Hello,

We sell role-play toys through toy shops and supermarkets, and have them made under contract. For next season we want a toy robot claw: a hand-powered reacher with a handle at one end and a claw at the other, so that a child can pick light things off the floor. We plan on 200,000 a year.

It is for children from five. The claw's tips should be at least 400 mm ahead of the fingers that squeeze. It should open to at least 90 mm between the tips, close round a 40 mm ball, and hold a 150 g soft toy with a squeeze of 40 N. When the child lets go, it must open by itself. Three fingers need 50 mm side by side, and small hands can't span more than 65 mm from palm to fingers.

Children will also squeeze as hard as they can on something that won't give. Allow for 150 N with the claw blocked; nothing should break or stay bent.

It is held out at arm's length, so please stay under 180 g. It ships assembled and open in a box of 600 x 160 x 45 mm inside. No batteries. It's used indoors, in bright colours that can't rub or chip off.

It has to pass EN 71-1. Any soft or small piece that a child can get hold of must stay on under a pull of 90 N.

Our target is 2.00 euros ex works, without the box and with tooling paid separately. How and where it is made is open.

Kind regards

**Design reasoning**

**What 40 N has to do at the far end**

The toy weighs 1.47 N. Two pads hold it by friction, so at a coefficient of 0.55 each must press with 1.47 / (2 × 0.55) = 1.3 N. The squeeze also works against whatever opens the claw. The second load case is 150 N on blocked jaws, which sizes the pulling parts. The third is the payload held out flat, which bends the long body.

One fixed jaw and one moving jaw would be simpler, but the child would have to steer the fixed jaw against the object first. For a 90 mm gap at about 80 mm radius, the single jaw must also swing 68°. Two jaws share the work and centre the object. I give each 43°, which leaves 103 mm between the pads' nearest edges. The arms are round inside, at 27.6 mm radius, and leave a space 46 mm high when shut, enough for the ball.

Both jaws turn about one post. Links could drive them, but that means two more pieces and more pins. Instead each jaw has a 3 mm steel pin, 13 mm from the pivot and across the centre line from its tip. Both pins run in crosswise slots of one sliding yoke. They swing 21.5° to each side of the pivot's cross line, so the yoke moves 2 × 13 × sin 21.5° = 9.5 mm, while a pin shifts only 0.9 mm along its slot.

The shut position is the worst for force, because the spring is then at 9.7 N. Each jaw gets (40 − 9.7) / 2 × 12.1 = 183 N·mm, or 2.3 N at a pad 80.7 mm out. After friction I estimate 1.4 N. A 10 mm pin radius would scale that to 1.1 N, which is too little.

**Getting the pull from hand to claw**

A pushed wire is no use here. A 2.2 mm steel rod 375 mm long, unsupported, buckles at π²EI/L² = 17 N. Squeezing must therefore pull. At 150 N the rod carries 150 / 3.8 = 39 MPa. It is straight, with a 4.4 mm head upset at each end, so the load stays close to its axis.

A hinged trigger would give the finger nearest its hinge hardly any travel. I use a bar that slides towards the palm, with three scallops, in a window 65 mm wide. The rod leaves through a crest, between two fingers, and so lies 8.8 mm off the bar's middle. The danger is wedging when one finger pulls in the far scallop, 29 mm from the rod. With a friction coefficient of 0.3, a guide 18 mm long would lose 2 × 0.3 × 29 / 18 = 97% of the pull. So the bar's tongues pass through slots in the handle's rails and widen inside to runners 38 mm long, which brings the loss to 46%. The slots' front ends stop the released bar. When the pads meet, 3.1 mm of slot is left, for play, length tolerances and pressing the pads together.

The spring sits on the yoke's stem, against the shaft's end: 0.8 mm wire, 12 mm across, 0.54 N/mm. It gives 4.6 N with the jaws open. That puts 28 N·mm on each jaw before friction, against about 6 N·mm for the weight of a 14 g arm.

**A long body that weighs little**

The shaft is 311 mm long. Two moulded halves would need a long tool, a seam and more screws. An extruded ABS tube, sawn and drilled, needs a die and a jig, and the cost target decides for it. A flat oval of 27 × 13 mm with a 1.4 mm wall keeps head and handle in line by its shape, where a round tube would rely on its screws. At the drilled section inside the handle the payload gives 1.47 × 398 = 585 N·mm. With a section modulus of about 190 mm³ that is 3 MPa.

Each end lies in two cradles, whose lands stand 0.1 mm into the tube and wedge it as the shells close. Two screws at each end clamp the tube's upper wall between the two shells, so the joint doesn't rely on the wedge alone.

**A hub that screws cannot clamp**

The left jaw is a fork with two cheeks. The right jaw is a drum between them, slit for the yoke, with curved windows for the fork's pin. The post is 8 mm thick, moulded with one head shell and seated in the other. It is longer than the stack of hubs, so the M3 screw tightens the ears on to the post while the jaws keep 0.25 mm at each face. No metal sleeve is needed, which also saves money.

At 150 N each pin takes 75 N. The long one spans about 17 mm between the middles of its sockets: 75 × 17 / 4 / 2.65 = 120 MPa, easy for a steel dowel.

**Tools and materials**

At 200,000 a year, steel injection moulds pay. Handle, head, bar and jaws are ABS with the colour in the resin, so there is no paint to chip. All are split in the middle plane and drawn straight, with no slides. Walls are 1.2 mm, or 1.6 mm in the handle, with ribs of 1 to 1.2 mm and 0.5 to 1.5° of draft. The yoke is acetal, because it slides on ABS and steel and must snap over the rod. The pads are TPE, each with a T-shaped root shut in between the jaw's halves. The rod is zinc-plated C10C wire. Screws, nut and dowels are bought.

**Putting it together**

There is no wiring; the rod is the only line through the toy. The plain head shell lies in a nest and takes the jaws' lower halves on its post. Rod, yoke, spring and shaft go in as one group, because the stem is longer than the free spring and already reaches into the shaft. Pins, pads, jaw covers and the upper head shell follow from above. The bar's halves close over the rod's rear head, and the handle closes over bar and shaft. All sixteen tapping screws and the pivot screw enter from one side. The same screws open it for repair.

**Check against the brief**

- Reach: met, about 450 mm from the bar's scallops to the tips with the jaws open.
- Opening and ball: met, 103 mm and 46 mm.
- 150 g at 40 N: to be tested. 1.4 N a pad needs a friction coefficient of at least 0.53, so the margin is thin; if the toy slips, the pads need a TPE with more grip.
- Opening by itself: to be tested for friction; the spring never falls below 4.6 N.
- Hand: met, 58 mm for the fingers between the bar's horns and at most 57 mm from palm to scallop.
- 150 N on blocked jaws: to be tested. My highest estimate in the plastic is 28 MPa, at the roots of the bar's tongues, against 42.
- Mass: specified at 136 g. Adding up the pieces gives nearer 150 g, also under 180 g; to be weighed.
- Box: met, about 509 × 142 × 38 mm with the jaws open.
- No batteries, colour that can't chip: met.
- EN 71-1: to be tested. I estimate that the pads hold to about 110 N against the 90 N asked.
- 2.00 euros: not costed; pieces and assembly must be priced before the moulds are ordered. The extruded shaft, slide-free moulds, plain plastic bearings and one screwing direction serve it.

Two weak spots stay open. The handle's shoulders, beside the window, are open channels and weaker than the shaft, even with zigzag ribs. I estimate local yielding at the foot of one short rib from about 3.5 N across the tips, so prying with the claw can mark it. That foot must be made stouter before release. An adult's grip of 300 N would also locally yield the rod's anchor and the tongues' roots in the bar. That is twice the load in the brief, and the buyer has yet to be asked whether it counts. Thicker walls would help both, at a cost in mass and cycle time.

design.py (build123d, millimetres) builds the pieces and their assembly, and ends with product, the parts list, where each made piece names the folder of its shop programs. Its other words: bodies: what moves as one, the first standing still; joins: how the copies of a body hold; joints: a tree, each at 0 in the pose drawn; stops: copies that meet at the end of a range; loops: pins that close a linkage; springs: their two ends; order: each copy with the way it comes from, and how far; show: about six seconds of the product at work; stands: false if it is held, hung or bolted down; along: threaded on before the wire is fixed; yearly: how many are made in a year; spec: the ratings, loads, sizes and flows of such a product; tools: tool points with their payload.

FILE: design.py
"""Toy a finger bar pulls a wire, and a yoke on the wire closes two jaws about one pivot."""

from functools import cache
from math import atan2, cos, degrees, hypot, radians, sin, sqrt, tan

from build123d import *


# Every shell is drawn above its seam at z = 0; those of the plain side are then mirrored below it.
WALL = 1.2
RIB = 1.0  # at its free edge, the thinnest that fills safely
TIE_FOOT = 0.5  # ribs from a boss to a wall end this far above the seam
DRAFT = 1.0
PIN_DRAFT = 0.5  # ribs, pins and bores
RELIEF_DRAFT = 15  # the flanks of low rims, rings and discs
PLAY = 0.25  # between faces that slide
SEAT_PLAY = 0.15  # round pieces that only lie in a seat
END_PLAY = 0.4  # at the ends of pieces that are cut to length
CRUSH = 0.1  # the lands of the shaft's cradles stand this far into it
LEAD_IN = 0.3
SMALLEST_R, ROOF_R = 0.6, 0.35  # inside corners, upright and under a roof
SEAM_Z = 18
PIVOT_X = 439

# Pan-head tapping screws for plastics, 2.2 x 8, and their bosses
SCREW_D, SCREW_L, SCREW_TIP, SCREW_HEAD_D, SCREW_HEAD_H = 2.2, 8, 1.8, 4.2, 1.8
WELL_D, WELL_BOSS_D = 4.4, 6.8
PILOT_D, PILOT_BOSS_D, SCREW_HOLE_D = 1.8, 4.4, 2.4
SEAT_T = 1.4  # the floor under a screw's head
SPIGOT_H = 1.8  # each pilot boss stands this far over the seam, in a socket under the well
SCREW_SEAT = SPIGOT_H + SEAT_T
# Four longer ones clamp the shaft's upper wall between a well's floor and a pilot boss that comes up through the lower wall
SHAFT_SCREW_L, SHAFT_SCREW_SEAT, SHAFT_SPIGOT_H = 9.5, 7.5, 5.1

# Handle; outlines are corners (x, y, radius)
HANDLE_H, HANDLE_EDGE = 9, 2.5
HANDLE_WALL = 1.6  # its ribs' roots are 0.7 of this, against sink
HANDLE_LEFT, HANDLE_RIGHT, HANDLE_REAR = 39, -46.5, -11.3
COLLAR_HALF, COLLAR_END = 16, 129
HANDLE_OUTLINE = [(-4.3, HANDLE_RIGHT, 4), (80.5, HANDLE_RIGHT, 4), (94.5, -COLLAR_HALF, 1.5), (COLLAR_END - 0.6, -COLLAR_HALF, 3),
                  (COLLAR_END - 0.6, COLLAR_HALF, 3), (92, COLLAR_HALF, 1.5), (77.5, HANDLE_LEFT, 4), (-3, HANDLE_LEFT, 3),
                  (-3, 33.6, 3), (8.2, 28.5, 6), (6.5, 12, 40), (HANDLE_REAR, -21, 55)]
WINDOW_Y, WINDOW_HALF, WINDOW_REAR, WINDOW_SHOULDER, WINDOW_FRONT = -4, 32.5, 22, 71.5, 81.5
WINDOW_OUTLINE = [(WINDOW_REAR, WINDOW_Y - WINDOW_HALF, 4), (WINDOW_SHOULDER, WINDOW_Y - WINDOW_HALF, 2), (WINDOW_FRONT, -13, 4),
                  (WINDOW_FRONT, 11, 4), (WINDOW_SHOULDER, WINDOW_Y + WINDOW_HALF, 2), (WINDOW_REAR, WINDOW_Y + WINDOW_HALF, 3)]
COLLAR_BANDS, COLLAR_BAND_H = [(104, 107), (117.5, COLLAR_END)], 0.6
COLLAR_STUDS, COLLAR_STUD_D = (112.2, 4.6, 5.2), 2.2  # on the plain side: middle, pitch along and across
GRIP_RIBS, GRIP_RIB_Y, GRIP_RIB_PITCH, GRIP_RIB_W, GRIP_RIB_H, GRIP_RIB_END = 14, -39.5, 2.7, 1.8, 0.3, 17
SHAFT_SCREW_Y, COLLAR_SCREW_X = 8, 122
HORN_SCREW, GRIP_SCREW, LEFT_SCREW, RIGHT_SCREW = FRAME_SCREWS = [(16, 32.7), (9, -35), (74, 32.7), (75.5, -40)]
FRAME_TIES = [((HANDLE_REAR, GRIP_SCREW[1]), (WINDOW_REAR, GRIP_SCREW[1])), ((GRIP_SCREW[0], HANDLE_RIGHT), (GRIP_SCREW[0], 0)),
              ((HANDLE_REAR, 0), (WINDOW_REAR, 0)), (HORN_SCREW, (HORN_SCREW[0], HANDLE_LEFT)),
              (LEFT_SCREW, (LEFT_SCREW[0], 27.8)), ((RIGHT_SCREW[0], -36.2), (RIGHT_SCREW[0], HANDLE_RIGHT))]  # from, to
NECK_RIB, NECK_RIB_Y = 1.2, COLLAR_HALF - HANDLE_WALL / 2  # two short, stouter ribs carry the neck's sides on to the window
BRACES = [((71.5, 28.5), (86, 25)), ((87.5, 23), (81, NECK_RIB_Y)), ((71, -37), (85, -34.5)), ((86, -32.5), (77, -25)),
          ((78, -23), (93, -18.5))]  # a zigzag from each rail to the neck, whose ribs neither cross nor share a foot
RAIL_GUIDE = (23, 68)  # one unbroken rib along each rail, on which the bar's runner slides
RAIL_TIES, RAIL_TIE_FOOT = (28, 45, 62), 3.6  # they prop that rib, and end well clear of the runner
COLLAR_SCREWS = [(COLLAR_SCREW_X, side * SHAFT_SCREW_Y) for side in (1, -1)]

# Finger bar, about the middle of its rear face
BAR_X, BAR_H, BAR_EDGE, BAR_HALF = 35.3, 6.6, 1.2, WINDOW_HALF - 0.6
BAR_HEEL, BAR_HORN = (0, -BAR_HALF, 2), [(22.5, -BAR_HALF, 1.5), (22.5, -29.2, 1.5)]
BAR_SCALLOP, BAR_MIDDLE = [(10.5, -23, 7.5), (20, -9.8, 6)], (11.5, 0, 9)  # a trough and a crest, and the middle trough
BAR_HOLLOW_HORN = (27.8, -BAR_HALF, 1.9)  # where the horn's two sides would meet
BAR_SCREWS = [(6.8, side * 20.5) for side in (1, -1)]
TONGUE_FROM, TONGUE_TO, TONGUE_H = 2.5, 20.5, 2
TONGUE_NECK, TONGUE_R = WINDOW_HALF + 2.4, 2  # where a tongue turns into its runner, and the radius at the root of the long arm
TONGUE_FILLET = 0.45  # on the edges of tongue and runner, and where the tongue leaves the bar
STOP_LAND = 0.8  # the width of a slot's front end that stops the tongue; behind it the wall is bevelled to clear that radius
RUNNER_FROM, RUNNER_TO, RUNNER_TIP = -3, 35, 3  # each tongue widens to a runner too long to wedge between the rails
RUNNER_EDGES = [side - HANDLE_WALL - PLAY for side in (HANDLE_LEFT - WINDOW_Y, WINDOW_Y - HANDLE_RIGHT)]  # left and right
OVERTRAVEL = 3.1  # left when the pads meet: 0.5 for play, 1.5 for the lengths of rod, shaft and shells, the rest to press with
ANCHOR_WALL, ANCHOR_GAP = 1.6, 2.8  # the wall that the rod's head bears on, and the room between its two ribs
ANCHOR_FLARE = 3.6  # over this length the ribs spread, to pass the head on their way to the rear wall

# Shaft
SHAFT_W, SHAFT_H = 27, 13
SHAFT_WALL = 1.4
SHAFT_FROM, SHAFT_TO = 84, 395  # it runs through the handle's neck, and 23 into the head
HANDLE_CRADLE, HEAD_CRADLE = SHAFT_FROM + 2, SHAFT_TO - PIVOT_X - 2  # each end lies in two cradles: one here, and the shells' mouth
CHANNEL_W, CHANNEL_DEPTH, CHANNEL_FLANK = 10.5, 0.8, 0.7
SHAFT_BOSS_HOLE_D = 4.7  # in the lower wall; the upper one only lets the screw through

# Head, about the pivot; a section is (half width, half height, chamfer)
NECK, BAND = (18.2, 11.9, 6.7), (25, 17.2, 9)
NECK_FROM, NECK_TO, BAND_FROM, BAND_TO = -67, -57, -34, -10.7
HEAD_DRAFT, FACET_R, NECK_EDGE = 1.5, 0.8, 0.6
RIDGES, RIDGE_H, RIDGE_FLANK = [(-32.8, -29.4), (-28.4, -26.2), (-19.2, -17), (-16, -12.6)], 0.8, 0.3  # from, to
SEAM_BEAD_H, SEAM_BEAD_OUT = 1.5, 0.7  # it joins the ridges along each side of the seam
STAR_X, STAR_PITCH, STAR_R, STAR_WAIST, STAR_H = -23, 9.5, 2.9, 0.42, 0.5
EAR_ROOT, EAR_ROOT_HALF, EAR_TIP, EAR_TIP_HALF, EAR_TIP_R = -14.4, 15.8, 12.2, 5.2, 1.5
EAR_UNDER, EAR_TOP, EAR_RIM_W, EAR_RIM_H = 13.45, 17.4, 1.2, 0.5
PIVOT_RING_D, PIVOT_RING_TOP, PIVOT_RING_EDGE, PIVOT_WELL_D, PIVOT_SEAT = 12.5, 18.6, 0.7, 6.6, 17.2
NECK_SCREW_X = -61.3
NECK_SCREWS = [(NECK_SCREW_X, side * SHAFT_SCREW_Y) for side in (1, -1)]
SHAFT_HOLES = [(x - SHAFT_FROM, side * SHAFT_SCREW_Y) for x in (COLLAR_SCREW_X, PIVOT_X + NECK_SCREW_X) for side in (1, -1)]
BAND_SCREWS = [(-19, side * 17.6) for side in (1, -1)]
PLAIN_WELL_SEAT = 8.2  # the plain side has wells too, which core its bosses
POST_D, POST_TOP, THRUST_D = 8, 14.9, 11  # the post is the spacer that the pivot screw is tightened on
PIVOT_D, PIVOT_L, PIVOT_HEAD_D, PIVOT_HEAD_H, PIVOT_HOLE_D = 3, 35, 5.6, 2.4, 3.3  # ISO 7045 M3
NUT_AF, NUT_H, NUT_SEAT = 5.5, 2.4, 15.2  # ISO 4032 M3, sunk in the plain ear

# Jaws, about the pivot: the left one, shut, with its pad's face on the x axis
JAW_SWING = 43
JAW_ROOT_Y, JAW_TIP_Y = 1, 2.4
JAW_BACK = [(86.5, JAW_TIP_Y), (70.7, 31.2), (33.2, 41.8), (-2, 15)]  # tip, elbow, heel, and on into the hub
JAW_BITE_AT, JAW_BITE_R = (49.1, -4.3), 27.6
JAW_H, JAW_TAPER = 11.6, 2.3  # half thickness at the pivot; the faces close in towards the tip by this angle
JAW_CORNER, JAW_EDGE, JAW_RIM_W, JAW_RIM_H = 1.2, 0.6, 1.5, 0.3
JAW_SCREWS = [(20, 19.7), (65.7, 25.8)]
HUB_R, HUB_GAP, HUB_EDGE = 19, 0.4, 0.8
DRUM_H, CHEEK_H, CHEEK_DISC_R, CHEEK_DISC_H = 6.7, 12, 15, EAR_UNDER - PLAY
CHEEK_UNDER = DRUM_H + PLAY
SLEEVE_D = POST_D + 3
DRUM_SLIT, DRUM_PASSAGE = (80, 252), (16, 60)  # angles of the yoke's slit, and of the opening into the arm
PIN_D, PIN_R, PIN_LEAD, PIN_SOCKET_D = 3, 13, JAW_SWING / 2, 6.4  # drive pins; open, they stand PIN_LEAD degrees ahead of the pivot
LONG_PIN_L, SHORT_PIN_L = 20, 10  # ISO 2338 dowels, in the fork and in the drum
PIN_ANGLE = PIN_LEAD - 90 - JAW_SWING
DRUM_WINDOW = (-PIN_ANGLE - 2 * JAW_SWING - 2, -PIN_ANGLE + 2)  # the other jaw's pin sweeps twice the swing
PIN_X, PIN_Y = PIN_R * sin(radians(PIN_LEAD)), PIN_R * cos(radians(PIN_LEAD))
STROKE = PIN_X + PIN_R * sin(radians(JAW_SWING - PIN_LEAD))

# Pads, about the middle of the gripping face
PAD_X, PAD_L, PAD_H, PAD_CORNER, PAD_EDGE = 80.7, 10.2, 17, 0.6, 0.4
PAD_NECK, PAD_ROOT_X = (3, 9), -1  # (length, height) and place of the T root's neck
PAD_FOOT_H, PAD_FOOT_T = 12.6, 4  # its foot fills the hollow of the jaw's tip from wall to wall

# Yoke, about the pivot with the jaws open
YOKE_H, YOKE_HALF, YOKE_NOSE_R, YOKE_WING = 1.5, 16.6, 17.4, 9
YOKE_FLANK = [(-1.5, YOKE_HALF, 3), (-12, YOKE_WING, 10)]
TAIL_FROM, TAIL_TO, TAIL_HALF, TAIL_CORNER = -24, -21, 6.25, 2.5  # the flange that the spring presses on
STEM_FROM, STEM_HALF, STEM_FIN, STEM_TIP = -62, 2.75, 4.8, 1  # the stem runs through the free spring and on into the shaft's bore
STEM_H = SHAFT_H / 2 - CHANNEL_DEPTH - SHAFT_WALL - LEAD_IN
CLIP_L, CLIP_GAP, BARB_L, BARB = 10, 2.7, 3, 0.5  # its end is a clip that snaps over the rod

# Pull rod: it runs from a crest of the bar to the middle of the yoke
ROD_D, ROD_Y = 2.2, 4.8
ROD_FROM, ROD_TO = BAR_X + 7, PIVOT_X - 21.2
ROD_HEAD_D, ROD_HEAD_H = 4.4, 1.3  # upset at both ends
ROD_SEAT_D, ROD_HOLE_D = ROD_D + 2 * SEAT_PLAY, 3.2  # in the bar and the yoke, and in the wall that it passes
ROD_L, ROD_SLANT = hypot(ROD_TO - ROD_FROM, ROD_Y), degrees(atan2(-ROD_Y, ROD_TO - ROD_FROM))

# Return spring, between the shaft's end and the yoke, 0.54 N/mm: 4.6 N with the jaws open, 9.7 N with them shut
SPRING_WIRE, SPRING_D, SPRING_COILS, SPRING_FREE = 0.8, 12, 5.5, 28.5
SPRING_SEAT = SHAFT_TO - PIVOT_X
SPRING_FITTED = TAIL_FROM - SPRING_SEAT


def lean(height, angle=DRAFT):
    return height * tan(radians(angle))


def rod_y(x):
    return ROD_Y * (ROD_TO - x) / (ROD_TO - ROD_FROM)


def post_d(z):
    return POST_D - 2 * lean(z, PIN_DRAFT)


def rounded(corners, inset=0):
    """An outline from its corners (x, y, radius), which run anticlockwise, or the line that lies inset within it."""
    points, radii = [], []
    for before, (x, y, radius), after in zip(corners[-1:] + corners[:-1], corners, corners[1:] + corners[:1]):
        come, go = Vector(x - before[0], y - before[1]).normalized(), Vector(after[0] - x, after[1] - y).normalized()
        points.append(Vector(x, y) + Vector(0, 0, 1).cross(come + go) * (inset / (1 + come.dot(go))))
        radii.append(radius and max(radius - inset * (1 if come.cross(go).Z > 0 else -1), SMALLEST_R))
    with BuildSketch() as outline:
        Polygon(*points, align=None)
        for point, radius in zip(points, radii):
            if radius:
                fillet(outline.vertices().sort_by_distance(point)[0], radius)
    return outline.sketch


def rectangle(x0, x1, y0, y1, radius=0):
    return rounded([(x, y, radius) for x, y in ((x0, y0), (x1, y0), (x1, y1), (x0, y1))])


def prism(sketch, z0, z1, angle=DRAFT):
    """The outline at z0, drafted in towards z1; a negative angle flares it."""
    with BuildPart() as solid:
        extrude(sketch.moved(Pos(Z=z0)), amount=z1 - z0, dir=(0, 0, 1))
        draft(solid.faces().filter_by(Axis.Z, reverse=True), Plane.XY.offset(z0), angle)
    return solid.part


def rib(x0, x1, y0, y1, z0, z1):
    """A rib that hangs from a shell's roof down to z0."""
    return prism(rectangle(x0, x1, y0, y1), z0, z1, -PIN_DRAFT)


def tie(start, end, top, foot=TIE_FOOT, width=RIB):
    """A rib between two points, which hangs down to its foot."""
    run = Vector(end) - Vector(start)
    return rib(0, run.length, -width / 2, width / 2, foot, top).moved(Pos(*start) * Rot(Z=degrees(atan2(run.Y, run.X))))


def turned(*steps):
    """A round feature about z, from its (diameter, z) upwards."""
    with BuildPart() as solid:
        with BuildSketch(Plane.XZ):
            Polygon((0, steps[0][1]), *[(d / 2, z) for d, z in steps], (0, steps[-1][1]), align=None)
        revolve(axis=Axis.Z)
    return solid.part


def peg(d, z0, z1, angle=DRAFT):
    """A drafted cylinder, d across at z0; a negative angle flares it."""
    return turned((d, z0), (d - 2 * lean(z1 - z0, angle), z1))


def sector(r0, r1, angles):
    with BuildSketch() as outline:
        with BuildLine():
            arcs = [CenterArc((0, 0), r, angles[0], angles[1] - angles[0]) for r in (r0, r1)]
            for end in (0, 1):
                Line(arcs[0] @ end, arcs[1] @ end)
        make_face()
    return outline.sketch


def rod_notch(x0, x1, y, d=ROD_HOLE_D):
    with BuildPart() as notch:
        with BuildSketch(Plane.YZ.offset(x0)):
            with Locations((y, 0)):
                Circle(d / 2)
        extrude(amount=x1 - x0)
    return notch.part


def screw_well(seat, top, extra=0):
    """The well that a screw's head lies in."""
    return peg(WELL_D + 2 * extra, seat - extra, top + 1, -PIN_DRAFT)


def add_well_bosses(places, inside, top):
    """Screw side: a boss with a socket for the pilot boss, a clearance hole and a well."""
    socket = PILOT_BOSS_D + 2 * SEAT_PLAY
    for x, y in places:
        add(peg(WELL_BOSS_D, 0, top, -PIN_DRAFT).moved(Pos(x, y)) & inside)
    with Locations(*places):
        add(turned((socket + 2 * LEAD_IN, 0), (socket + 0.05, LEAD_IN), (socket, SPIGOT_H), (SCREW_HOLE_D, SPIGOT_H),
                   (SCREW_HOLE_D, SCREW_SEAT)), mode=Mode.SUBTRACT)
        add(screw_well(SCREW_SEAT, top), mode=Mode.SUBTRACT)


def add_pilot_bosses(places, inside, room, top, spigot=SPIGOT_H):
    """Plain side: a boss that stands over the seam, cored down to the roof for the screw."""
    boss = turned((PILOT_BOSS_D - 2 * LEAD_IN, -spigot), (PILOT_BOSS_D, LEAD_IN - spigot), (PILOT_BOSS_D + 2 * lean(top + spigot, PIN_DRAFT), top))
    pilot = turned((PILOT_D + 2 * LEAD_IN, -spigot), (PILOT_D, LEAD_IN - spigot), (PILOT_D - 2 * lean(top + spigot, PIN_DRAFT), top))
    for x, y in places:
        add(boss.moved(Pos(x, y)) & inside)
        add(pilot.moved(Pos(x, y)) & room, mode=Mode.SUBTRACT)


def over_seam(solid, depth=SPIGOT_H + 1):
    """A shell's room, carried on past the seam so that the bosses may stand over it."""
    with BuildPart() as whole:
        add(solid)
        extrude(whole.faces().sort_by(Axis.Z)[0], amount=depth)
    return whole.part


def shaft_section(inset=0):
    """A flat oval with a shallow channel along each side."""
    floor, slip = SHAFT_H / 2 - CHANNEL_DEPTH - inset, inset * tan(atan2(CHANNEL_DEPTH, CHANNEL_FLANK) / 2)
    with BuildSketch() as section:
        SlotOverall(SHAFT_W - 2 * inset, SHAFT_H - 2 * inset)
        for turn in (0, 180):
            Polygon((-CHANNEL_W / 2 - slip, floor), (CHANNEL_W / 2 + slip, floor), (CHANNEL_W / 2 + slip + 2 * CHANNEL_FLANK, floor + 2 * CHANNEL_DEPTH),
                    (-CHANNEL_W / 2 - slip - 2 * CHANNEL_FLANK, floor + 2 * CHANNEL_DEPTH), align=None, rotation=turn, mode=Mode.SUBTRACT)
    return section.sketch


def shaft_body(x0, x1, inset=0):
    """A length of the shaft as if it were solid, or what lies this far inside its skin."""
    with BuildPart() as body:
        extrude(Plane.YZ.offset(x0) * shaft_section(inset), amount=x1 - x0)
    return body.part


def cradle_opening(x0, x1):
    """It clears the shaft but for four crush lands at 45 degrees, which wedge the round edges as the shells are screwed shut."""
    across = (SHAFT_W - SHAFT_H) / sqrt(2) + SHAFT_H - 2 * CRUSH
    with BuildPart() as opening:
        with BuildSketch(Plane.YZ.offset(x0)):
            add(shaft_section(-SEAT_PLAY))
            Rectangle(across, across, rotation=45, mode=Mode.INTERSECT)
        extrude(amount=x1 - x0)
    return opening.part


def add_shaft_pads(places, inside, top):
    """Screw side: the floor of each well is a pad that lies on the shaft's upper wall."""
    for x, y in places:
        add((peg(WELL_BOSS_D, 0, top, -PIN_DRAFT).moved(Pos(x, y)) & inside) - shaft_body(x - WELL_BOSS_D, x + WELL_BOSS_D))
    with Locations(*places):
        add(peg(SCREW_HOLE_D, 0, SHAFT_SCREW_SEAT, 0), mode=Mode.SUBTRACT)
        add(screw_well(SHAFT_SCREW_SEAT, top), mode=Mode.SUBTRACT)


def add_shaft_bosses(places, inside, room, top):
    """Plain side: pilot bosses that cross the shaft's bore, with tips shaped to bear under its upper wall."""
    x = places[0][0]
    bore = shaft_body(x - WELL_BOSS_D, x + WELL_BOSS_D, SHAFT_WALL)
    add_pilot_bosses(places, inside + bore, room + shaft_body(x - WELL_BOSS_D, x + WELL_BOSS_D), top, SHAFT_SPIGOT_H)


@cache
def handle_body(inset=0):
    """The handle's D frame, or what lies this far inside its skin."""
    with BuildPart() as body:
        add(prism(rounded(HANDLE_OUTLINE, inset), 0, HANDLE_H - inset))
        add(prism(rounded(WINDOW_OUTLINE, -inset), 0, HANDLE_H, -DRAFT), mode=Mode.SUBTRACT)
        fillet(body.faces().sort_by(Axis.Z)[-1].edges(), HANDLE_EDGE - inset)
    return body.part


def collar_band(x0, x1, inset=0):
    """A raised band round the collar, or what lies this far inside its skin."""
    half, top = COLLAR_HALF + COLLAR_BAND_H - inset, HANDLE_H + COLLAR_BAND_H - inset
    with BuildPart() as band:
        add(prism(rectangle(x0 + inset, x1 - inset, -half, half), 0, top))
        fillet(band.faces().sort_by(Axis.Z)[-1].edges().filter_by(Axis.X), HANDLE_EDGE + COLLAR_BAND_H - inset)
        ends = band.faces().sort_by(Axis.X)
        fillet([edge for end in (ends[0], ends[-1]) for edge in end.edges() if edge.center().Z > 1], COLLAR_BAND_H - 0.1)
    return band.part


@cache
def handle_room(inset):
    """What lies this far inside the handle's skin, which the wide band raises at the mouth."""
    return handle_body(inset) + collar_band(*COLLAR_BANDS[1], inset)


def handle_openings():
    """The slots whose front ends stop the bar's tongues, the rod's hole and the shaft's mouth, all open to the seam."""
    x0, x1 = BAR_X + TONGUE_FROM - STROKE - OVERTRAVEL, BAR_X + TONGUE_TO
    land, reach = WINDOW_HALF + STOP_LAND, WINDOW_HALF + HANDLE_WALL + 1
    side = [(x0, -reach, 0), (x1 + reach - land, -reach, 0), (x1, -land, 0)]
    slots = rounded([*side, *[(x, -y, r) for x, y, r in side[::-1]]]).moved(Pos(0, WINDOW_Y))
    return [prism(slots, 0, TONGUE_H + PLAY),
            rod_notch(WINDOW_FRONT - 1, WINDOW_FRONT + HANDLE_WALL + 1, rod_y(WINDOW_FRONT - STROKE / 2)),
            cradle_opening(COLLAR_END - 4, COLLAR_END + 1)]


@cache
def handle_shell():
    roof, inside = HANDLE_H - HANDLE_WALL / 2, handle_body(HANDLE_WALL / 2)
    guides = [WINDOW_Y + side * (edge - RUNNER_TIP + RIB) for side, edge in zip((1, -1), RUNNER_EDGES)]
    with BuildPart() as shell:
        add(handle_body())
        for x0, x1 in COLLAR_BANDS:
            add(collar_band(x0, x1))
        # Ribs across the swell of the palm grip
        with BuildPart():
            for k in range(GRIP_RIBS):
                y = GRIP_RIB_Y + k * GRIP_RIB_PITCH
                add(prism(rectangle(-GRIP_RIB_END, GRIP_RIB_END, y - GRIP_RIB_W / 2, y + GRIP_RIB_W / 2), 0, HANDLE_H + 1))
            add(handle_body(-GRIP_RIB_H), mode=Mode.INTERSECT)
        add(handle_room(HANDLE_WALL), mode=Mode.SUBTRACT)
        for start, end in FRAME_TIES:
            add(tie(start, end, roof) & inside)
        for start, end in BRACES:
            add(tie(start, end, roof, 0) & inside)
        # The runners' guides and their props
        for y in guides:
            add(tie(*[(x, y) for x in RAIL_GUIDE], roof, TONGUE_H + PLAY) & inside)
        for x in RAIL_TIES:
            add(tie((x, HANDLE_RIGHT), (x, HANDLE_LEFT), roof, RAIL_TIE_FOOT) & inside)
        # The neck's ribs, and the shaft's inner cradle between them
        for y in (NECK_RIB_Y, -NECK_RIB_Y):
            add(tie((WINDOW_SHOULDER, y), (COLLAR_BANDS[0][0], y), roof, 0, NECK_RIB) & inside)
        add(tie((HANDLE_CRADLE, -NECK_RIB_Y), (HANDLE_CRADLE, NECK_RIB_Y), roof) - cradle_opening(SHAFT_FROM, COLLAR_END))
        add(handle_openings(), mode=Mode.SUBTRACT)
    return shell.part


def make_handle_top():
    top = HANDLE_H + COLLAR_BAND_H
    with BuildPart() as piece:
        add(handle_shell())
        add_well_bosses(FRAME_SCREWS, handle_room(HANDLE_WALL / 2), top)
        add_shaft_pads(COLLAR_SCREWS, handle_room(HANDLE_WALL / 2), top)
    return piece.part


def make_handle_bottom():
    inside, room = handle_room(HANDLE_WALL / 2), handle_room(HANDLE_WALL)
    stud_x, along, across = COLLAR_STUDS
    with BuildPart() as piece:
        add(handle_shell())
        add_pilot_bosses(FRAME_SCREWS, over_seam(inside), over_seam(room), HANDLE_H)
        add_shaft_bosses(COLLAR_SCREWS, inside, room, HANDLE_H)
        with Locations((stud_x, 0)), GridLocations(along, across, 2, 5):
            add(peg(COLLAR_STUD_D, HANDLE_H, HANDLE_H + COLLAR_BAND_H, 3 * RELIEF_DRAFT))
        mirror(about=Plane.XY, mode=Mode.REPLACE)
    return piece.part


def bar_outline(inset):
    side = [BAR_HEEL, *([BAR_HOLLOW_HORN] if inset else BAR_HORN), *BAR_SCALLOP]
    return rounded([*side, BAR_MIDDLE, *[(x, -y, r) for x, y, r in side[::-1]]], inset)


@cache
def bar_body(inset=0):
    """The finger bar with its three scallops, or what lies this far inside its skin."""
    with BuildPart() as body:
        add(prism(bar_outline(inset), 0, BAR_H - inset))
        fillet(body.faces().sort_by(Axis.Z)[-1].edges(), ROOF_R if inset else BAR_EDGE)
    return body.part


def rod_in_bar():
    return Pos(ROD_FROM - BAR_X, ROD_Y - WINDOW_Y) * Rot(Z=ROD_SLANT)


def bar_opening():
    """The rod's way from its rear head out through a crest."""
    return rod_notch(ROD_HEAD_H / 2, BAR_SCALLOP[1][0] + BAR_X - ROD_FROM, 0, ROD_SEAT_D).moved(rod_in_bar())


def rod_anchor():
    """Two unbroken ribs from the crest to the rear wall, with a cross wall before the rod's head and one behind it."""
    reach, half, pocket = BAR_SCALLOP[1][0], ANCHOR_GAP / 2, ROD_HEAD_D / 2 + SMALLEST_R
    side = [(-reach, -pocket - WALL, 0), (ROD_HEAD_H, -pocket - WALL, SMALLEST_R), (ROD_HEAD_H + ANCHOR_FLARE, -half - WALL, SMALLEST_R),
            (reach, -half - WALL, 0)]
    with BuildPart() as anchor:
        with BuildSketch(mode=Mode.PRIVATE) as plan:
            add(rounded([*side, *[(x, -y, r) for x, y, r in side[::-1]]]))
            add(rectangle(ROD_HEAD_H + ANCHOR_WALL, reach + 1, -half, half, SMALLEST_R), mode=Mode.SUBTRACT)
            add(rectangle(-PLAY, ROD_HEAD_H, -pocket, pocket, SMALLEST_R), mode=Mode.SUBTRACT)
            add(rectangle(-reach - 1, -PLAY - RIB, -pocket, pocket, SMALLEST_R), mode=Mode.SUBTRACT)
        add(prism(plan.sketch, 0, BAR_H, -PIN_DRAFT))
    return anchor.part.moved(rod_in_bar())


def runner(edge):
    """A tongue through a rail's slot, and the runner that slides along that rail's outer wall."""
    root = BAR_HALF - WALL / 2
    front, rear = ([(tongue, root, 0), (tongue, TONGUE_NECK, radius), (tip, edge - RUNNER_TIP, SMALLEST_R), (tip, edge, SMALLEST_R)]
                   for tongue, radius, tip in ((TONGUE_TO, TONGUE_R, RUNNER_TO), (TONGUE_FROM, SMALLEST_R, RUNNER_FROM)))
    with BuildPart() as plate:
        add(prism(rounded(front + rear[::-1]), 0, TONGUE_H))
        fillet([rim for rim in plate.faces().sort_by(Axis.Z)[-1].edges() if rim.center().Y > BAR_HALF], TONGUE_FILLET)
    return plate.part


@cache
def bar_shell():
    with BuildPart() as shell:
        add(bar_body())
        # The hollow leaves the rod's anchor standing, with rounded roots
        with BuildPart(mode=Mode.SUBTRACT):
            add(prism(bar_outline(WALL), 0, BAR_H - WALL))
            add(rod_anchor(), mode=Mode.SUBTRACT)
            fillet(edges().group_by(Axis.Z)[-1], ROOF_R)
        add([runner(RUNNER_EDGES[0]), runner(RUNNER_EDGES[1]).mirror(Plane.XZ)])
        # The tongues' roots are rounded into the bar's ends
        fillet([edge for edge in shell.edges(Select.NEW) if edge.center().Z > TONGUE_H / 4], TONGUE_FILLET)
        add(bar_opening(), mode=Mode.SUBTRACT)
    return shell.part


def make_finger_bar_top():
    with BuildPart() as piece:
        add(bar_shell())
        add_well_bosses(BAR_SCREWS, bar_body(WALL / 2), BAR_H)
    return piece.part


def make_finger_bar_bottom():
    with BuildPart() as piece:
        add(bar_shell())
        add_pilot_bosses(BAR_SCREWS, over_seam(bar_body(WALL / 2)), over_seam(bar_body(WALL)), BAR_H)
        mirror(about=Plane.XY, mode=Mode.REPLACE)
    return piece.part


def make_shaft():
    with BuildPart() as piece:
        with BuildSketch(Plane.YZ):
            add(shaft_section())
            add(shaft_section(SHAFT_WALL), mode=Mode.SUBTRACT)
        extrude(amount=SHAFT_TO - SHAFT_FROM)
        with Locations(*SHAFT_HOLES):
            Cylinder(SCREW_HOLE_D / 2, 2 * SHAFT_H, mode=Mode.SUBTRACT)
            Cylinder(SHAFT_BOSS_HOLE_D / 2, SHAFT_H, align=(Align.CENTER, Align.CENTER, Align.MAX), mode=Mode.SUBTRACT)
    return piece.part


def head_section(x, size, inset):
    """Half an octagon."""
    half, height, bevel = size
    side, top = half - lean(height - bevel, HEAD_DRAFT), height - inset
    half, side, shoulder = half - inset, side - inset, height - bevel - inset * tan(radians(22.5))
    flank = [(half, 0, 0), (side, shoulder, FACET_R), (side - top + shoulder, top, FACET_R)]
    return Plane.YZ.offset(x) * rounded([*flank, *[(-y, z, r) for y, z, r in flank[::-1]]])


@cache
def head_body(inset=0):
    """Neck, taper and ridged band, open at the front; or what lies this far inside their skin."""
    rows = [(NECK_FROM - 1, NECK, inset), (NECK_TO, NECK, inset), (BAND_FROM, BAND, inset)]
    for x0, x1 in [] if inset else RIDGES:
        rows += [(x0, BAND, 0), (x0 + RIDGE_FLANK, BAND, -RIDGE_H), (x1 - RIDGE_FLANK, BAND, -RIDGE_H), (x1, BAND, 0)]
    with BuildPart() as body:
        loft([head_section(*row) for row in [*rows, (BAND_TO + 1, BAND, inset)]], ruled=True)
        split(bisect_by=Plane((NECK_FROM + inset, 0, 0), z_dir=(1, 0, -lean(1))))
        split(bisect_by=Plane((BAND_TO, 0, 0), z_dir=(-1, 0, -lean(1))))
        if not inset:
            fillet([edge for edge in body.faces().sort_by(Axis.X)[0].edges() if edge.center().Z > 1], NECK_EDGE)
    return body.part


def ear_outline(inset=0, root=EAR_ROOT):
    side = [(root, -EAR_ROOT_HALF, 0), (BAND_TO, -EAR_ROOT_HALF, 0), (EAR_TIP, -EAR_TIP_HALF, EAR_TIP_R)]
    return rounded([*side, *[(x, -y, r) for x, y, r in side[::-1]]], inset)


def head_mouth():
    return cradle_opening(NECK_FROM - 1, NECK_FROM + 3)


@cache
def head_shell():
    roof, inside = BAND[1] - WALL, head_body(WALL / 2)
    guide, stop, bead = TAIL_HALF + PLAY, TAIL_TO + END_PLAY, BAND[0] + SEAM_BEAD_OUT
    with BuildPart() as shell:
        add(head_body())
        add(prism(rectangle(RIDGES[0][0] + 1, RIDGES[-1][1] - 1, -bead, bead), 0, SEAM_BEAD_H, HEAD_DRAFT))
        add(head_body(WALL), mode=Mode.SUBTRACT)
        # The ear, a shallow tray with a raised rim
        with BuildPart():
            add(prism(ear_outline(), EAR_UNDER, EAR_TOP + EAR_RIM_H))
            fillet(faces().sort_by(Axis.Z)[-1].edges(), EAR_RIM_H - 0.1)
            add(prism(ear_outline(EAR_RIM_W), EAR_TOP, EAR_TOP + 1, -RELIEF_DRAFT), mode=Mode.SUBTRACT)
            add(prism(ear_outline(WALL, EAR_ROOT - 3), EAR_UNDER, roof), mode=Mode.SUBTRACT)
        add(peg(THRUST_D, EAR_UNDER, roof, -DRAFT))
        with Locations(*[(STAR_X, k * STAR_PITCH) for k in (-1, 0, 1)]):
            add(star())
        # The shaft's inner cradle, the yoke's guides, which begin at the shaft's end, and its stop
        with BuildPart():
            add(tie((HEAD_CRADLE, -BAND[0]), (HEAD_CRADLE, BAND[0]), BAND[1]) - cradle_opening(NECK_FROM, SPRING_SEAT))
            for y in (guide, -guide - RIB):
                add(rib(HEAD_CRADLE, stop + RIB / 2, y, y + RIB, SHAFT_H / 2 + 2 * PLAY, BAND[1]))
                add(rib(SPRING_SEAT + END_PLAY, stop + RIB / 2, y, y + RIB, YOKE_H + PLAY, BAND[1]))
            add(rib(stop, stop + RIB, -guide - RIB, guide + RIB, YOKE_H + PLAY, BAND[1]))
            add(inside, mode=Mode.INTERSECT)
        for x, y in BAND_SCREWS:
            add(tie((x, y), (x, 2 * y), BAND[1]) & inside)
        add(head_mouth(), mode=Mode.SUBTRACT)
    return shell.part


def star():
    with BuildPart() as relief:
        for z, radius in ((BAND[1], STAR_R), (BAND[1] + STAR_H, 0.6 * STAR_R)):
            with BuildSketch(Plane.XY.offset(z)):
                Polygon(*[Vector(radius * (STAR_WAIST if k % 2 else 1), 0).rotate(Axis.Z, 36 * k) for k in range(10)], align=None)
        loft(ruled=True)
    return relief.part


def pivot_well(extra=0):
    return peg(PIVOT_WELL_D + 2 * extra, PIVOT_SEAT - extra, PIVOT_RING_TOP + 1, -DRAFT)


def make_head_top():
    inside, top, socket = head_body(WALL / 2), BAND[1] + 1, post_d(EAR_UNDER) + 2 * SEAT_PLAY
    with BuildPart() as piece:
        add(head_shell())
        add_well_bosses(BAND_SCREWS, inside, top)
        add_shaft_pads(NECK_SCREWS, inside, top)
        # The ring round the pivot screw, and the socket for the post
        with BuildPart():
            add(peg(PIVOT_RING_D, EAR_TOP - 0.2, PIVOT_RING_TOP, RELIEF_DRAFT))
            fillet(faces().sort_by(Axis.Z)[-1].edges(), PIVOT_RING_EDGE)
        add(pivot_well(), mode=Mode.SUBTRACT)
        add(turned((socket + 2 * LEAD_IN, EAR_UNDER), (socket, EAR_UNDER + LEAD_IN), (socket - 0.05, POST_TOP), (PIVOT_HOLE_D, POST_TOP),
                   (PIVOT_HOLE_D, PIVOT_SEAT)), mode=Mode.SUBTRACT)
    return piece.part


def post_bore(extra=0):
    """The screw's way through the post, and the nut's pocket."""
    with BuildPart() as bore:
        add(peg(PIVOT_HOLE_D + 2 * extra, -POST_TOP, NUT_SEAT, -PIN_DRAFT))
        with BuildSketch(mode=Mode.PRIVATE) as pocket:
            RegularPolygon((NUT_AF + SEAT_PLAY) / 2 + extra, 6, major_radius=False)
        add(prism(pocket.sketch, NUT_SEAT - extra, EAR_TOP + 1, -DRAFT))
    return bore.part


def make_head_bottom():
    inside, room, top = head_body(WALL / 2), head_body(WALL), BAND[1] + 1
    with BuildPart() as piece:
        add(head_shell())
        for x, y in BAND_SCREWS + NECK_SCREWS:
            add(peg(WELL_BOSS_D, PLAIN_WELL_SEAT - SEAT_T, top, -PIN_DRAFT).moved(Pos(x, y)) & inside)
        add_pilot_bosses(BAND_SCREWS, over_seam(inside), over_seam(room), PLAIN_WELL_SEAT)
        add_shaft_bosses(NECK_SCREWS, inside, room, PLAIN_WELL_SEAT)
        with Locations(*BAND_SCREWS, *NECK_SCREWS):
            add(screw_well(PLAIN_WELL_SEAT, top), mode=Mode.SUBTRACT)
        # The post that both jaws turn on
        add(turned((post_d(POST_TOP) - 2 * LEAD_IN, -POST_TOP), (post_d(POST_TOP - LEAD_IN), LEAD_IN - POST_TOP), (post_d(-EAR_UNDER), EAR_UNDER)))
        add(post_bore(), mode=Mode.SUBTRACT)
        mirror(about=Plane.XY, mode=Mode.REPLACE)
    return piece.part


def jaw_outline(inset=0, hub_r=HUB_R + HUB_GAP, corner=SMALLEST_R):
    """Angular outside, round inside, and hollowed for the hub."""
    deep, step_x = inset + corner, JAW_BITE_AT[0]
    with BuildSketch() as outline:
        add(rounded([(x, y, 0) for x, y in [(0, JAW_ROOT_Y), (step_x, JAW_ROOT_Y), (step_x, JAW_TIP_Y), *JAW_BACK]], deep))
        with Locations(JAW_BITE_AT):
            Circle(JAW_BITE_R + deep, mode=Mode.SUBTRACT)
        Circle(hub_r + deep, mode=Mode.SUBTRACT)
        offset(amount=corner)
    return outline.sketch


def jaw_face(depth=0):
    return Plane((0, 0, JAW_H - depth), z_dir=(lean(1, JAW_TAPER), 0, 1))


@cache
def arm_body(inset=0):
    """A jaw's arm, which runs a little into the hub, or what lies this far inside its skin."""
    outline = jaw_outline(inset) if inset else jaw_outline(0, HUB_R - WALL / 2, JAW_CORNER)
    with BuildPart() as body:
        add(prism(outline, 0, JAW_H))
        split(bisect_by=jaw_face(inset and inset + JAW_RIM_H), keep=Keep.BOTTOM)
        fillet(body.faces().sort_by(Axis.Z)[-1].edges(), ROOF_R if inset else JAW_EDGE)
    return body.part


def pad_slot():
    x, (length, height) = PAD_X + PAD_ROOT_X, PAD_NECK
    return prism(rectangle(x - (length + SEAT_PLAY) / 2, x + (length + SEAT_PLAY) / 2, JAW_TIP_Y - 1, JAW_TIP_Y + WALL + 1), 0, (height + SEAT_PLAY) / 2)


@cache
def arm_shell():
    with BuildPart() as shell:
        add(arm_body())
        add(arm_body(WALL), mode=Mode.SUBTRACT)
        # A sunken panel leaves a rim round the face
        with BuildPart(mode=Mode.SUBTRACT):
            add(prism(jaw_outline(JAW_RIM_W), JAW_H / 2, JAW_H, -DRAFT))
            split(bisect_by=jaw_face(JAW_RIM_H))
        add(pad_slot(), mode=Mode.SUBTRACT)
    return shell.part


def on_pin_circle(angle=PIN_ANGLE):
    return Rot(Z=angle) * Pos(PIN_R, 0)


def add_jaw_fastening(cover, under, roof, pin_l):
    """The screws' bosses, and the blind socket for one end of the drive pin, with two ribs to the hub's rim."""
    inside, floor, socket = arm_body(WALL / 2), pin_l / 2 + END_PLAY, PIN_D + SEAT_PLAY
    mouth, reach = socket + 2 * lean(floor - under, PIN_DRAFT), HUB_R - PIN_R - WALL
    if cover:
        add_well_bosses(JAW_SCREWS, inside, JAW_H)
    else:
        add_pilot_bosses(JAW_SCREWS, over_seam(inside), over_seam(arm_body(WALL)), JAW_H)
    with Locations(on_pin_circle()):
        add(peg(PIN_SOCKET_D, under, roof + WALL / 2, -PIN_DRAFT))
        add([tie((0, 0), (reach, side * reach), roof + WALL / 2, under) for side in (1, -1)])
        add(turned((mouth + 2 * LEAD_IN, under), (mouth, under + LEAD_IN), (socket, floor)), mode=Mode.SUBTRACT)


def hub_bore(cover, z0, z1, extra=0):
    """It follows the post's draft."""
    way, wide = 1 if cover else -1, 2 * (SEAT_PLAY + extra)
    mouth = 0 if extra else LEAD_IN
    d0, d1 = post_d(way * z0) + wide, post_d(way * z1) + wide
    return turned((d0 + 2 * mouth, z0), (d0, z0 + LEAD_IN), (d1, z1)) if cover else turned((d0, z0), (d1, z1 - LEAD_IN), (d1 + 2 * mouth, z1))


def drum_room():
    """What the left jaw leaves free for the right one's drum."""
    return peg(2 * (HUB_R + HUB_GAP + lean(CHEEK_UNDER)), 0, CHEEK_UNDER)


def left_jaw_half(cover):
    """The left jaw is a fork: each half carries one outer cheek of the hub."""
    roof = CHEEK_H - WALL
    with BuildPart() as half:
        add(arm_shell())
        add(drum_room(), mode=Mode.SUBTRACT)
        with BuildPart():
            add(peg(2 * HUB_R, CHEEK_UNDER, CHEEK_H))
            fillet(faces().sort_by(Axis.Z)[-1].edges(), HUB_EDGE)
            add(peg(2 * CHEEK_DISC_R, CHEEK_H, CHEEK_DISC_H, RELIEF_DRAFT))
            add(peg(2 * (HUB_R - WALL), CHEEK_UNDER, roof), mode=Mode.SUBTRACT)
            add(peg(2 * (CHEEK_DISC_R - WALL), roof, CHEEK_DISC_H - WALL, RELIEF_DRAFT)
                - peg(PIN_SOCKET_D + 1, roof, CHEEK_DISC_H, -RELIEF_DRAFT).moved(on_pin_circle()), mode=Mode.SUBTRACT)
        add(peg(SLEEVE_D, CHEEK_UNDER, CHEEK_DISC_H - WALL, -DRAFT))
        add(hub_bore(cover, CHEEK_UNDER, CHEEK_DISC_H), mode=Mode.SUBTRACT)
        add_jaw_fastening(cover, CHEEK_UNDER, roof, LONG_PIN_L)
        if not cover:
            mirror(about=Plane.XY, mode=Mode.REPLACE)
    return half.part


def drum_openings():
    """The slit that the yoke comes in by, and the way from the drum into the arm."""
    return [prism(sector(HUB_R - 2 * WALL, HUB_R + HUB_GAP, DRUM_SLIT), 0, YOKE_H + PLAY),
            prism(sector(HUB_R - 2 * WALL, HUB_R + 2 * WALL, DRUM_PASSAGE), 0, DRUM_H - WALL)]


def right_jaw_half(cover):
    """The right jaw is a drum that turns between the left one's cheeks, with a curved window for that jaw's pin."""
    roof, under = DRUM_H - WALL, YOKE_H + PLAY
    with BuildPart() as half:
        add(arm_shell())
        add(peg(2 * (HUB_R + HUB_GAP), DRUM_H, CHEEK_H, -DRAFT), mode=Mode.SUBTRACT)
        with BuildPart():
            add(peg(2 * HUB_R, 0, DRUM_H))
            add(peg(2 * (HUB_R - WALL), 0, roof), mode=Mode.SUBTRACT)
        add(drum_openings(), mode=Mode.SUBTRACT)
        with BuildSketch(Plane.XY.offset(roof)):
            SlotArc(Edge.make_circle(PIN_R, start_angle=DRUM_WINDOW[0], end_angle=DRUM_WINDOW[1]), PIN_D + 4 * PLAY)
        extrude(amount=WALL, mode=Mode.SUBTRACT)
        add(peg(SLEEVE_D, under, roof, -DRAFT))
        add(hub_bore(cover, under, DRUM_H), mode=Mode.SUBTRACT)
        add_jaw_fastening(cover, under, roof, SHORT_PIN_L)
        mirror(about=Plane.XZ, mode=Mode.REPLACE)
        if not cover:
            mirror(about=Plane.XY, mode=Mode.REPLACE)
    return half.part


def make_left_jaw_body():
    return left_jaw_half(cover=False)


def make_left_jaw_cover():
    return left_jaw_half(cover=True)


def make_right_jaw_body():
    return right_jaw_half(cover=False)


def make_right_jaw_cover():
    return right_jaw_half(cover=True)


def make_pad():
    (neck_l, neck_h), foot_y = PAD_NECK, JAW_TIP_Y + WALL
    with BuildPart() as piece:
        add(prism(rectangle(-PAD_L / 2, PAD_L / 2, 0, JAW_TIP_Y, PAD_CORNER), 0, PAD_H / 2, PIN_DRAFT))
        fillet(piece.faces().sort_by(Axis.Z)[-1].edges(), PAD_EDGE)
        # The T root that the jaw's halves trap
        add(prism(rectangle(PAD_ROOT_X - neck_l / 2, PAD_ROOT_X + neck_l / 2, JAW_TIP_Y / 2, foot_y + PAD_FOOT_T / 2), 0, neck_h / 2))
        hollow = jaw_outline(WALL + PLAY).moved(Pos(-PAD_X, -PLAY))
        add(prism(hollow & rectangle(-PAD_L, PAD_L, 0, foot_y + PAD_FOOT_T), 0, PAD_FOOT_H / 2))
        mirror(about=Plane.XY)
    return piece.part


def along_rod():
    """The stem follows the rod's slant, about the rod's head."""
    return Pos(ROD_TO - PIVOT_X, 0) * Rot(Z=ROD_SLANT) * Pos(PIVOT_X - ROD_TO, 0)


def yoke_channel():
    """The groove that the rod lies in, open at the top."""
    half = ROD_SEAT_D / 2
    return prism(rectangle(STEM_FROM + CLIP_L - 1, ROD_TO - PIVOT_X, -half, half), -half, TAIL_HALF + 1, -PIN_DRAFT).moved(along_rod())


def yoke_pocket():
    """The slot across that groove which takes the rod's head."""
    x, half = ROD_TO - PIVOT_X, ROD_HEAD_D / 2 + SMALLEST_R
    return prism(rectangle(x - ROD_HEAD_H, x + 2 * PLAY, -half, half, SMALLEST_R), -TAIL_HALF, TAIL_HALF + 1, -PIN_DRAFT)


def yoke_barbs():
    """One on each arm of the clip, with a ramp above it for the rod."""
    root, tip, under = CLIP_GAP / 2 + LEAD_IN, ROD_D / 2 - BARB, ROD_D / 2
    with BuildPart() as barbs:
        with BuildSketch(Plane.YZ.offset(STEM_FROM + STEM_TIP)):
            Polygon((root, under), (root, STEM_H - LEAD_IN), (tip, under + BARB), (tip, under), align=None)
            mirror(about=Plane.YZ)
        extrude(amount=BARB_L)
    return barbs.part.moved(along_rod())

def make_yoke():
    slot, post, clip = PIN_D + 2 * SEAT_PLAY, POST_D + 2 * PLAY, STEM_FROM + CLIP_L
    with BuildPart() as piece:
        # A flat fork round the post, with a closed crosswise slot for each drive pin, and fins that centre the spring
        with BuildSketch():
            flank = [(PIN_X, YOKE_HALF, 0), *YOKE_FLANK, (TAIL_FROM, YOKE_WING, 0), (TAIL_FROM, STEM_FIN, 0), (clip + STEM_FIN, STEM_FIN, 0),
                     (clip - 1, STEM_HALF / 2, 0)]
            add(rounded([*flank, *[(x, -y, r) for x, y, r in flank[::-1]]]))
            add(Circle(YOKE_NOSE_R, mode=Mode.PRIVATE).moved(Pos(-END_PLAY, 0)) & rectangle(PIN_X, YOKE_NOSE_R, -YOKE_HALF, YOKE_HALF))
            with Locations(*[(PIN_X, side * (PIN_Y + PIN_R) / 2) for side in (1, -1)]):
                SlotCenterToCenter(PIN_R - PIN_Y + SEAT_PLAY, slot, rotation=90, mode=Mode.SUBTRACT)
            with Locations((YOKE_NOSE_R / 2 - END_PLAY, 0)):
                SlotCenterToCenter(YOKE_NOSE_R, post, mode=Mode.SUBTRACT)
        extrude(amount=YOKE_H)
        # The flange runs between the head's guides and seats the spring
        with BuildPart():
            add(prism(rectangle(TAIL_FROM, TAIL_TO, -TAIL_HALF, TAIL_HALF), 0, TAIL_HALF, PIN_DRAFT))
            chamfer(faces().sort_by(Axis.Z)[-1].edges().filter_by(Axis.X), TAIL_CORNER)
        # The stem, split at its end into the clip's two arms
        with BuildPart(mode=Mode.PRIVATE) as stem:
            add(prism(rectangle(STEM_FROM, TAIL_FROM + 1, -STEM_HALF, STEM_HALF), 0, STEM_H))
            chamfer(stem.faces().sort_by(Axis.Z)[-1].edges().sort_by(Axis.X)[0], STEM_TIP)
        split_end = prism(rectangle(STEM_FROM - 2, clip, -CLIP_GAP / 2, CLIP_GAP / 2, SMALLEST_R), 0, STEM_H, -DRAFT)
        with Locations(along_rod()):
            add(stem.part)
            add(split_end, mode=Mode.SUBTRACT)
        mirror(about=Plane.XY)
        add([yoke_channel(), yoke_pocket()], mode=Mode.SUBTRACT)
        add(yoke_barbs())
    return piece.part


def make_pull_rod():
    with BuildPart() as piece:
        with BuildSketch(Plane.YZ):
            Circle(ROD_D / 2)
        extrude(amount=ROD_L)
        with BuildSketch(Plane.YZ, Plane.YZ.offset(ROD_L - ROD_HEAD_H)):
            Circle(ROD_HEAD_D / 2)
        extrude(amount=ROD_HEAD_H)
    return piece.part


def dowel(length):
    return turned((PIN_D - 2 * LEAD_IN, 0), (PIN_D, LEAD_IN), (PIN_D, length - LEAD_IN), (PIN_D - 2 * LEAD_IN, length))


def make_long_drive_pin():
    return dowel(LONG_PIN_L)


def make_short_drive_pin():
    return dowel(SHORT_PIN_L)


def make_return_spring():
    with BuildPart() as piece:
        with BuildSketch():
            Circle(SPRING_D / 2)
            Circle(SPRING_D / 2 - SPRING_WIRE, mode=Mode.SUBTRACT)
        extrude(amount=SPRING_FITTED)
    return piece.part


def add_pan_head(d, height):
    """A pan head with its cross recess."""
    with BuildPart() as head:
        Cylinder(d / 2, height, align=(Align.CENTER, Align.CENTER, Align.MIN))
        fillet(head.faces().sort_by(Axis.Z)[-1].edges(), height / 2)
        for turn in (0, 90):
            with BuildSketch(Plane.XZ.rotated((0, 0, turn))):
                Polygon((-d / 4, height), (-d / 10, height / 3), (d / 10, height / 3), (d / 4, height), align=None)
            extrude(amount=d / 16, both=True, mode=Mode.SUBTRACT)
    add(head.part)


def tapping_screw(length):
    with BuildPart() as piece:
        add(turned((SCREW_D / 5, -length), (SCREW_D, SCREW_TIP - length), (SCREW_D, 0)))
        add_pan_head(SCREW_HEAD_D, SCREW_HEAD_H)
    return piece.part


def make_screw():
    return tapping_screw(SCREW_L)


def make_shaft_screw():
    return tapping_screw(SHAFT_SCREW_L)


def make_pivot_screw():
    with BuildPart() as piece:
        add(turned((PIVOT_D - 2 * LEAD_IN, -PIVOT_L), (PIVOT_D, LEAD_IN - PIVOT_L), (PIVOT_D, 0)))
        add_pan_head(PIVOT_HEAD_D, PIVOT_HEAD_H)
    return piece.part


def make_pivot_nut():
    with BuildPart() as piece:
        with BuildSketch():
            RegularPolygon(NUT_AF / 2, 6, major_radius=False)
            Circle(PIVOT_D / 2, mode=Mode.SUBTRACT)
        extrude(amount=NUT_H)
    return piece.part


if __name__ == "__main__":
    frame = Pos(0, 0, SEAM_Z)
    head, bar = frame * Pos(PIVOT_X, 0), frame * Pos(BAR_X, WINDOW_Y)
    left, right = head * Rot(Z=JAW_SWING), head * Rot(Z=-JAW_SWING)
    screw, shaft_screw, pad = make_screw(), make_shaft_screw(), make_pad()
    assembly = Compound(children=[
        frame * make_handle_bottom(),  # Handle bottom-1
        frame * make_handle_top(),  # Handle top-1
        frame * Pos(SHAFT_FROM, 0) * make_shaft(),  # Shaft-1
        head * make_head_bottom(),  # Head bottom-1
        head * make_head_top(),  # Head top-1
        bar * make_finger_bar_bottom(),  # Finger bar bottom-1
        bar * make_finger_bar_top(),  # Finger bar top-1
        frame * Pos(ROD_FROM, ROD_Y) * Rot(Z=ROD_SLANT) * make_pull_rod(),  # Pull rod-1
        head * make_yoke(),  # Yoke-1
        head * Pos(SPRING_SEAT, 0) * Rot(Y=90) * make_return_spring(),  # Return spring-1
        left * make_left_jaw_body(),  # Left jaw body-1
        left * make_left_jaw_cover(),  # Left jaw cover-1
        right * make_right_jaw_body(),  # Right jaw body-1
        right * make_right_jaw_cover(),  # Right jaw cover-1
        left * on_pin_circle() * Pos(Z=-LONG_PIN_L / 2) * make_long_drive_pin(),  # Long drive pin-1
        right * on_pin_circle(-PIN_ANGLE) * Pos(Z=-SHORT_PIN_L / 2) * make_short_drive_pin(),  # Short drive pin-1
        left * Pos(PAD_X, 0) * pad,  # Pad-1
        right * Pos(PAD_X, 0) * Rot(X=180) * pad,  # Pad-2
        *[frame * Pos(x, y, SCREW_SEAT) * screw for x, y in FRAME_SCREWS],  # Screw
        *[head * Pos(x, y, SCREW_SEAT) * screw for x, y in BAND_SCREWS],  # Screw
        *[bar * Pos(x, y, SCREW_SEAT) * screw for x, y in BAR_SCREWS],  # Screw
        *[left * Pos(x, y, SCREW_SEAT) * screw for x, y in JAW_SCREWS],  # Screw
        *[right * Pos(x, -y, SCREW_SEAT) * screw for x, y in JAW_SCREWS],  # Screw
        *[frame * Pos(x, y, SHAFT_SCREW_SEAT) * shaft_screw for x, y in COLLAR_SCREWS],  # Shaft screw
        *[head * Pos(x, y, SHAFT_SCREW_SEAT) * shaft_screw for x, y in NECK_SCREWS],  # Shaft screw
        head * Pos(0, 0, PIVOT_SEAT) * make_pivot_screw(),  # Pivot screw-1
        head * Pos(0, 0, -NUT_SEAT - NUT_H) * make_pivot_nut(),  # Pivot nut-1
    ])

UP, DOWN = [0, 0, 1], [0, 0, -1]
PIVOT = [PIVOT_X, 0, SEAM_Z]
PAD_AT = [PIVOT_X + PAD_X * cos(radians(JAW_SWING)), PAD_X * sin(radians(JAW_SWING)), SEAM_Z]
YELLOW, BLACK, GREY, RED = "#fdbb30 plastic", "#17151a plastic", "#959aa4 plastic", "#f03a3e plastic"


def screws(first, last, name="Screw"):
    return [f"{name}-{k}" for k in range(first, last + 1)]


def made(name, material, finish):
    return {name: {"folder": name.lower().replace(" ", "_"), "material": material, "finish": finish}}


product = {
    "name": "Toy",
    "yearly": 200000,
    "pieces": {
        **made("Handle bottom", "ABS", YELLOW),
        **made("Handle top", "ABS", YELLOW),
        **made("Shaft", "ABS", BLACK),
        **made("Head bottom", "ABS", GREY),
        **made("Head top", "ABS", GREY),
        **made("Finger bar bottom", "ABS", BLACK),
        **made("Finger bar top", "ABS", BLACK),
        **made("Pull rod", "cold-heading steel C10C", "zinc steel"),
        **made("Yoke", "acetal (POM)", "black plastic"),
        **made("Return spring", "spring steel", "blackened steel"),
        **made("Left jaw body", "ABS", RED),
        **made("Left jaw cover", "ABS", RED),
        **made("Right jaw body", "ABS", RED),
        **made("Right jaw cover", "ABS", RED),
        **made("Pad", "TPE", "black rubber"),
        "Screw": {"bought": f"TAPPING {SCREW_D}x{SCREW_L}"},
        "Shaft screw": {"bought": f"TAPPING {SCREW_D}x{SHAFT_SCREW_L}"},
        "Long drive pin": {"bought": f"ISO2338 {PIN_D}x{LONG_PIN_L}"},
        "Short drive pin": {"bought": f"ISO2338 {PIN_D}x{SHORT_PIN_L}"},
        "Pivot screw": {"bought": f"ISO7045 M{PIVOT_D}x{PIVOT_L}"},  # driven to 0.12 N m; the jaws turn on the post and never on the screw
        "Pivot nut": {"bought": f"ISO4032 M{PIVOT_D}"},
    },
    "bodies": {
        "frame": ["Handle bottom-1", "Handle top-1", "Shaft-1", "Head bottom-1", "Head top-1"],
        "pull": ["Finger bar bottom-1", "Finger bar top-1", "Pull rod-1", "Yoke-1", *screws(7, 8)],
        "left jaw": ["Left jaw body-1", "Left jaw cover-1", "Long drive pin-1", "Pad-1", *screws(9, 10)],
        "right jaw": ["Right jaw body-1", "Right jaw cover-1", "Short drive pin-1", "Pad-2", *screws(11, 12)],
    },
    "joins": [["Yoke-1", "Pull rod-1", "snap"]],
    "joints": [
        {"name": "squeeze", "type": "slide", "on": "frame", "moves": "pull", "at": [BAR_X, ROD_Y, SEAM_Z], "axis": [-1, 0, 0], "range": [0, STROKE]},
        {"name": "left jaw", "type": "hinge", "on": "frame", "moves": "left jaw", "at": PIVOT, "axis": DOWN, "range": [0, JAW_SWING]},
        {"name": "right jaw", "type": "hinge", "on": "frame", "moves": "right jaw", "at": PIVOT, "axis": UP, "range": [0, JAW_SWING]},
    ],
    "loops": [
        {"between": ["pull", "left jaw"], "type": "slot", "at": [PIVOT_X + PIN_X, -PIN_Y, SEAM_Z], "axis": UP, "along": [0, 1, 0]},
        {"between": ["pull", "right jaw"], "type": "slot", "at": [PIVOT_X + PIN_X, PIN_Y, SEAM_Z], "axis": UP, "along": [0, 1, 0]},
    ],
    "stops": [
        {"joint": "squeeze", "at": 0, "between": ["Finger bar bottom-1", "Handle bottom-1"]},
        {"joint": "squeeze", "at": STROKE, "between": ["Pad-1", "Pad-2"]},
    ],
    "springs": [{"copy": "Return spring-1", "from": ["frame", [PIVOT_X + SPRING_SEAT, 0, SEAM_Z]], "to": ["pull", [PIVOT_X + TAIL_FROM, 0, SEAM_Z]]}],
    "order": [
        {"put": ["Head bottom-1"]},
        {"put": ["Left jaw body-1"], "from": UP, "travel": 40},
        {"put": ["Right jaw body-1"], "from": UP, "travel": 40},
        # The free spring is threaded on the stem, whose tip then enters the shaft: rod, spring and yoke cannot leave the shaft's axis.
        {"group": "drive", "steps": [
            {"put": ["Yoke-1"]},
            {"put": ["Pull rod-1"], "from": UP, "travel": 14},
            {"put": ["Return spring-1"], "from": [-1, 0, 0], "travel": 380},
            {"put": ["Shaft-1"], "from": [-1, 0, 0], "travel": 360},
        ]},
        # One gripper holds the yoke's flange; the other pushes the shaft 8.5 mm up the stem, with 4.6 N, and both go down together.
        {"put": ["@drive"], "from": UP, "travel": 35},
        {"put": ["Long drive pin-1", "Short drive pin-1"], "from": UP, "travel": 30},
        {"put": ["Pad-1", "Pad-2"], "from": UP, "travel": 20},
        {"put": ["Right jaw cover-1"], "from": UP, "travel": 25},
        {"put": ["Left jaw cover-1"], "from": UP, "travel": 25},
        {"put": screws(9, 12), "from": UP, "travel": 20},
        {"put": ["Head top-1"], "from": UP, "travel": 25},
        {"put": screws(5, 6) + screws(3, 4, "Shaft screw"), "from": UP, "travel": 25},
        {"put": ["Pivot nut-1"], "from": DOWN, "travel": 10},
        {"put": ["Pivot screw-1"], "from": UP, "travel": 40},
        {"put": ["Finger bar bottom-1"], "from": DOWN, "travel": 15},
        {"put": ["Finger bar top-1"], "from": UP, "travel": 15},
        {"put": screws(7, 8), "from": UP, "travel": 15},
        # The second gripper draws the bar back a little, so that its tongues drop into the rails' slots.
        {"put": ["Handle bottom-1"], "from": DOWN, "travel": 20},
        {"put": ["Handle top-1"], "from": UP, "travel": 20},
        {"put": screws(1, 4) + screws(1, 2, "Shaft screw"), "from": UP, "travel": 20},
    ],
    "show": [
        {"move": {"squeeze": STROKE}, "seconds": 1.5},
        {"move": {"squeeze": 0}, "seconds": 1},
        {"move": {"squeeze": STROKE / 2}, "seconds": 1},
        {"move": {"squeeze": STROKE}, "seconds": 1},
        {"move": {"squeeze": 0}, "seconds": 1.5},
    ],
    "stands": False,
    "tools": [{"on": "Pad-1", "at": PAD_AT, "payload_kg": 0.15}],
    "spec": {
        "size": [508, 140, 36],
        "grams": 136,
        # After spring and friction, a pull of 40 N presses the shut pads with 1.4 N, which holds 150 g; 0.2 N m at each jaw takes 62 N.
        "work": [{"drive": "squeeze", "by": "hand", "out": jaw, "travel": JAW_SWING, "newtons": 200} for jaw in ("left jaw", "right jaw")],
        "loads": [{"joint": "squeeze", "newtons": 150}],  # a child's full grip on blocked jaws
    },
}
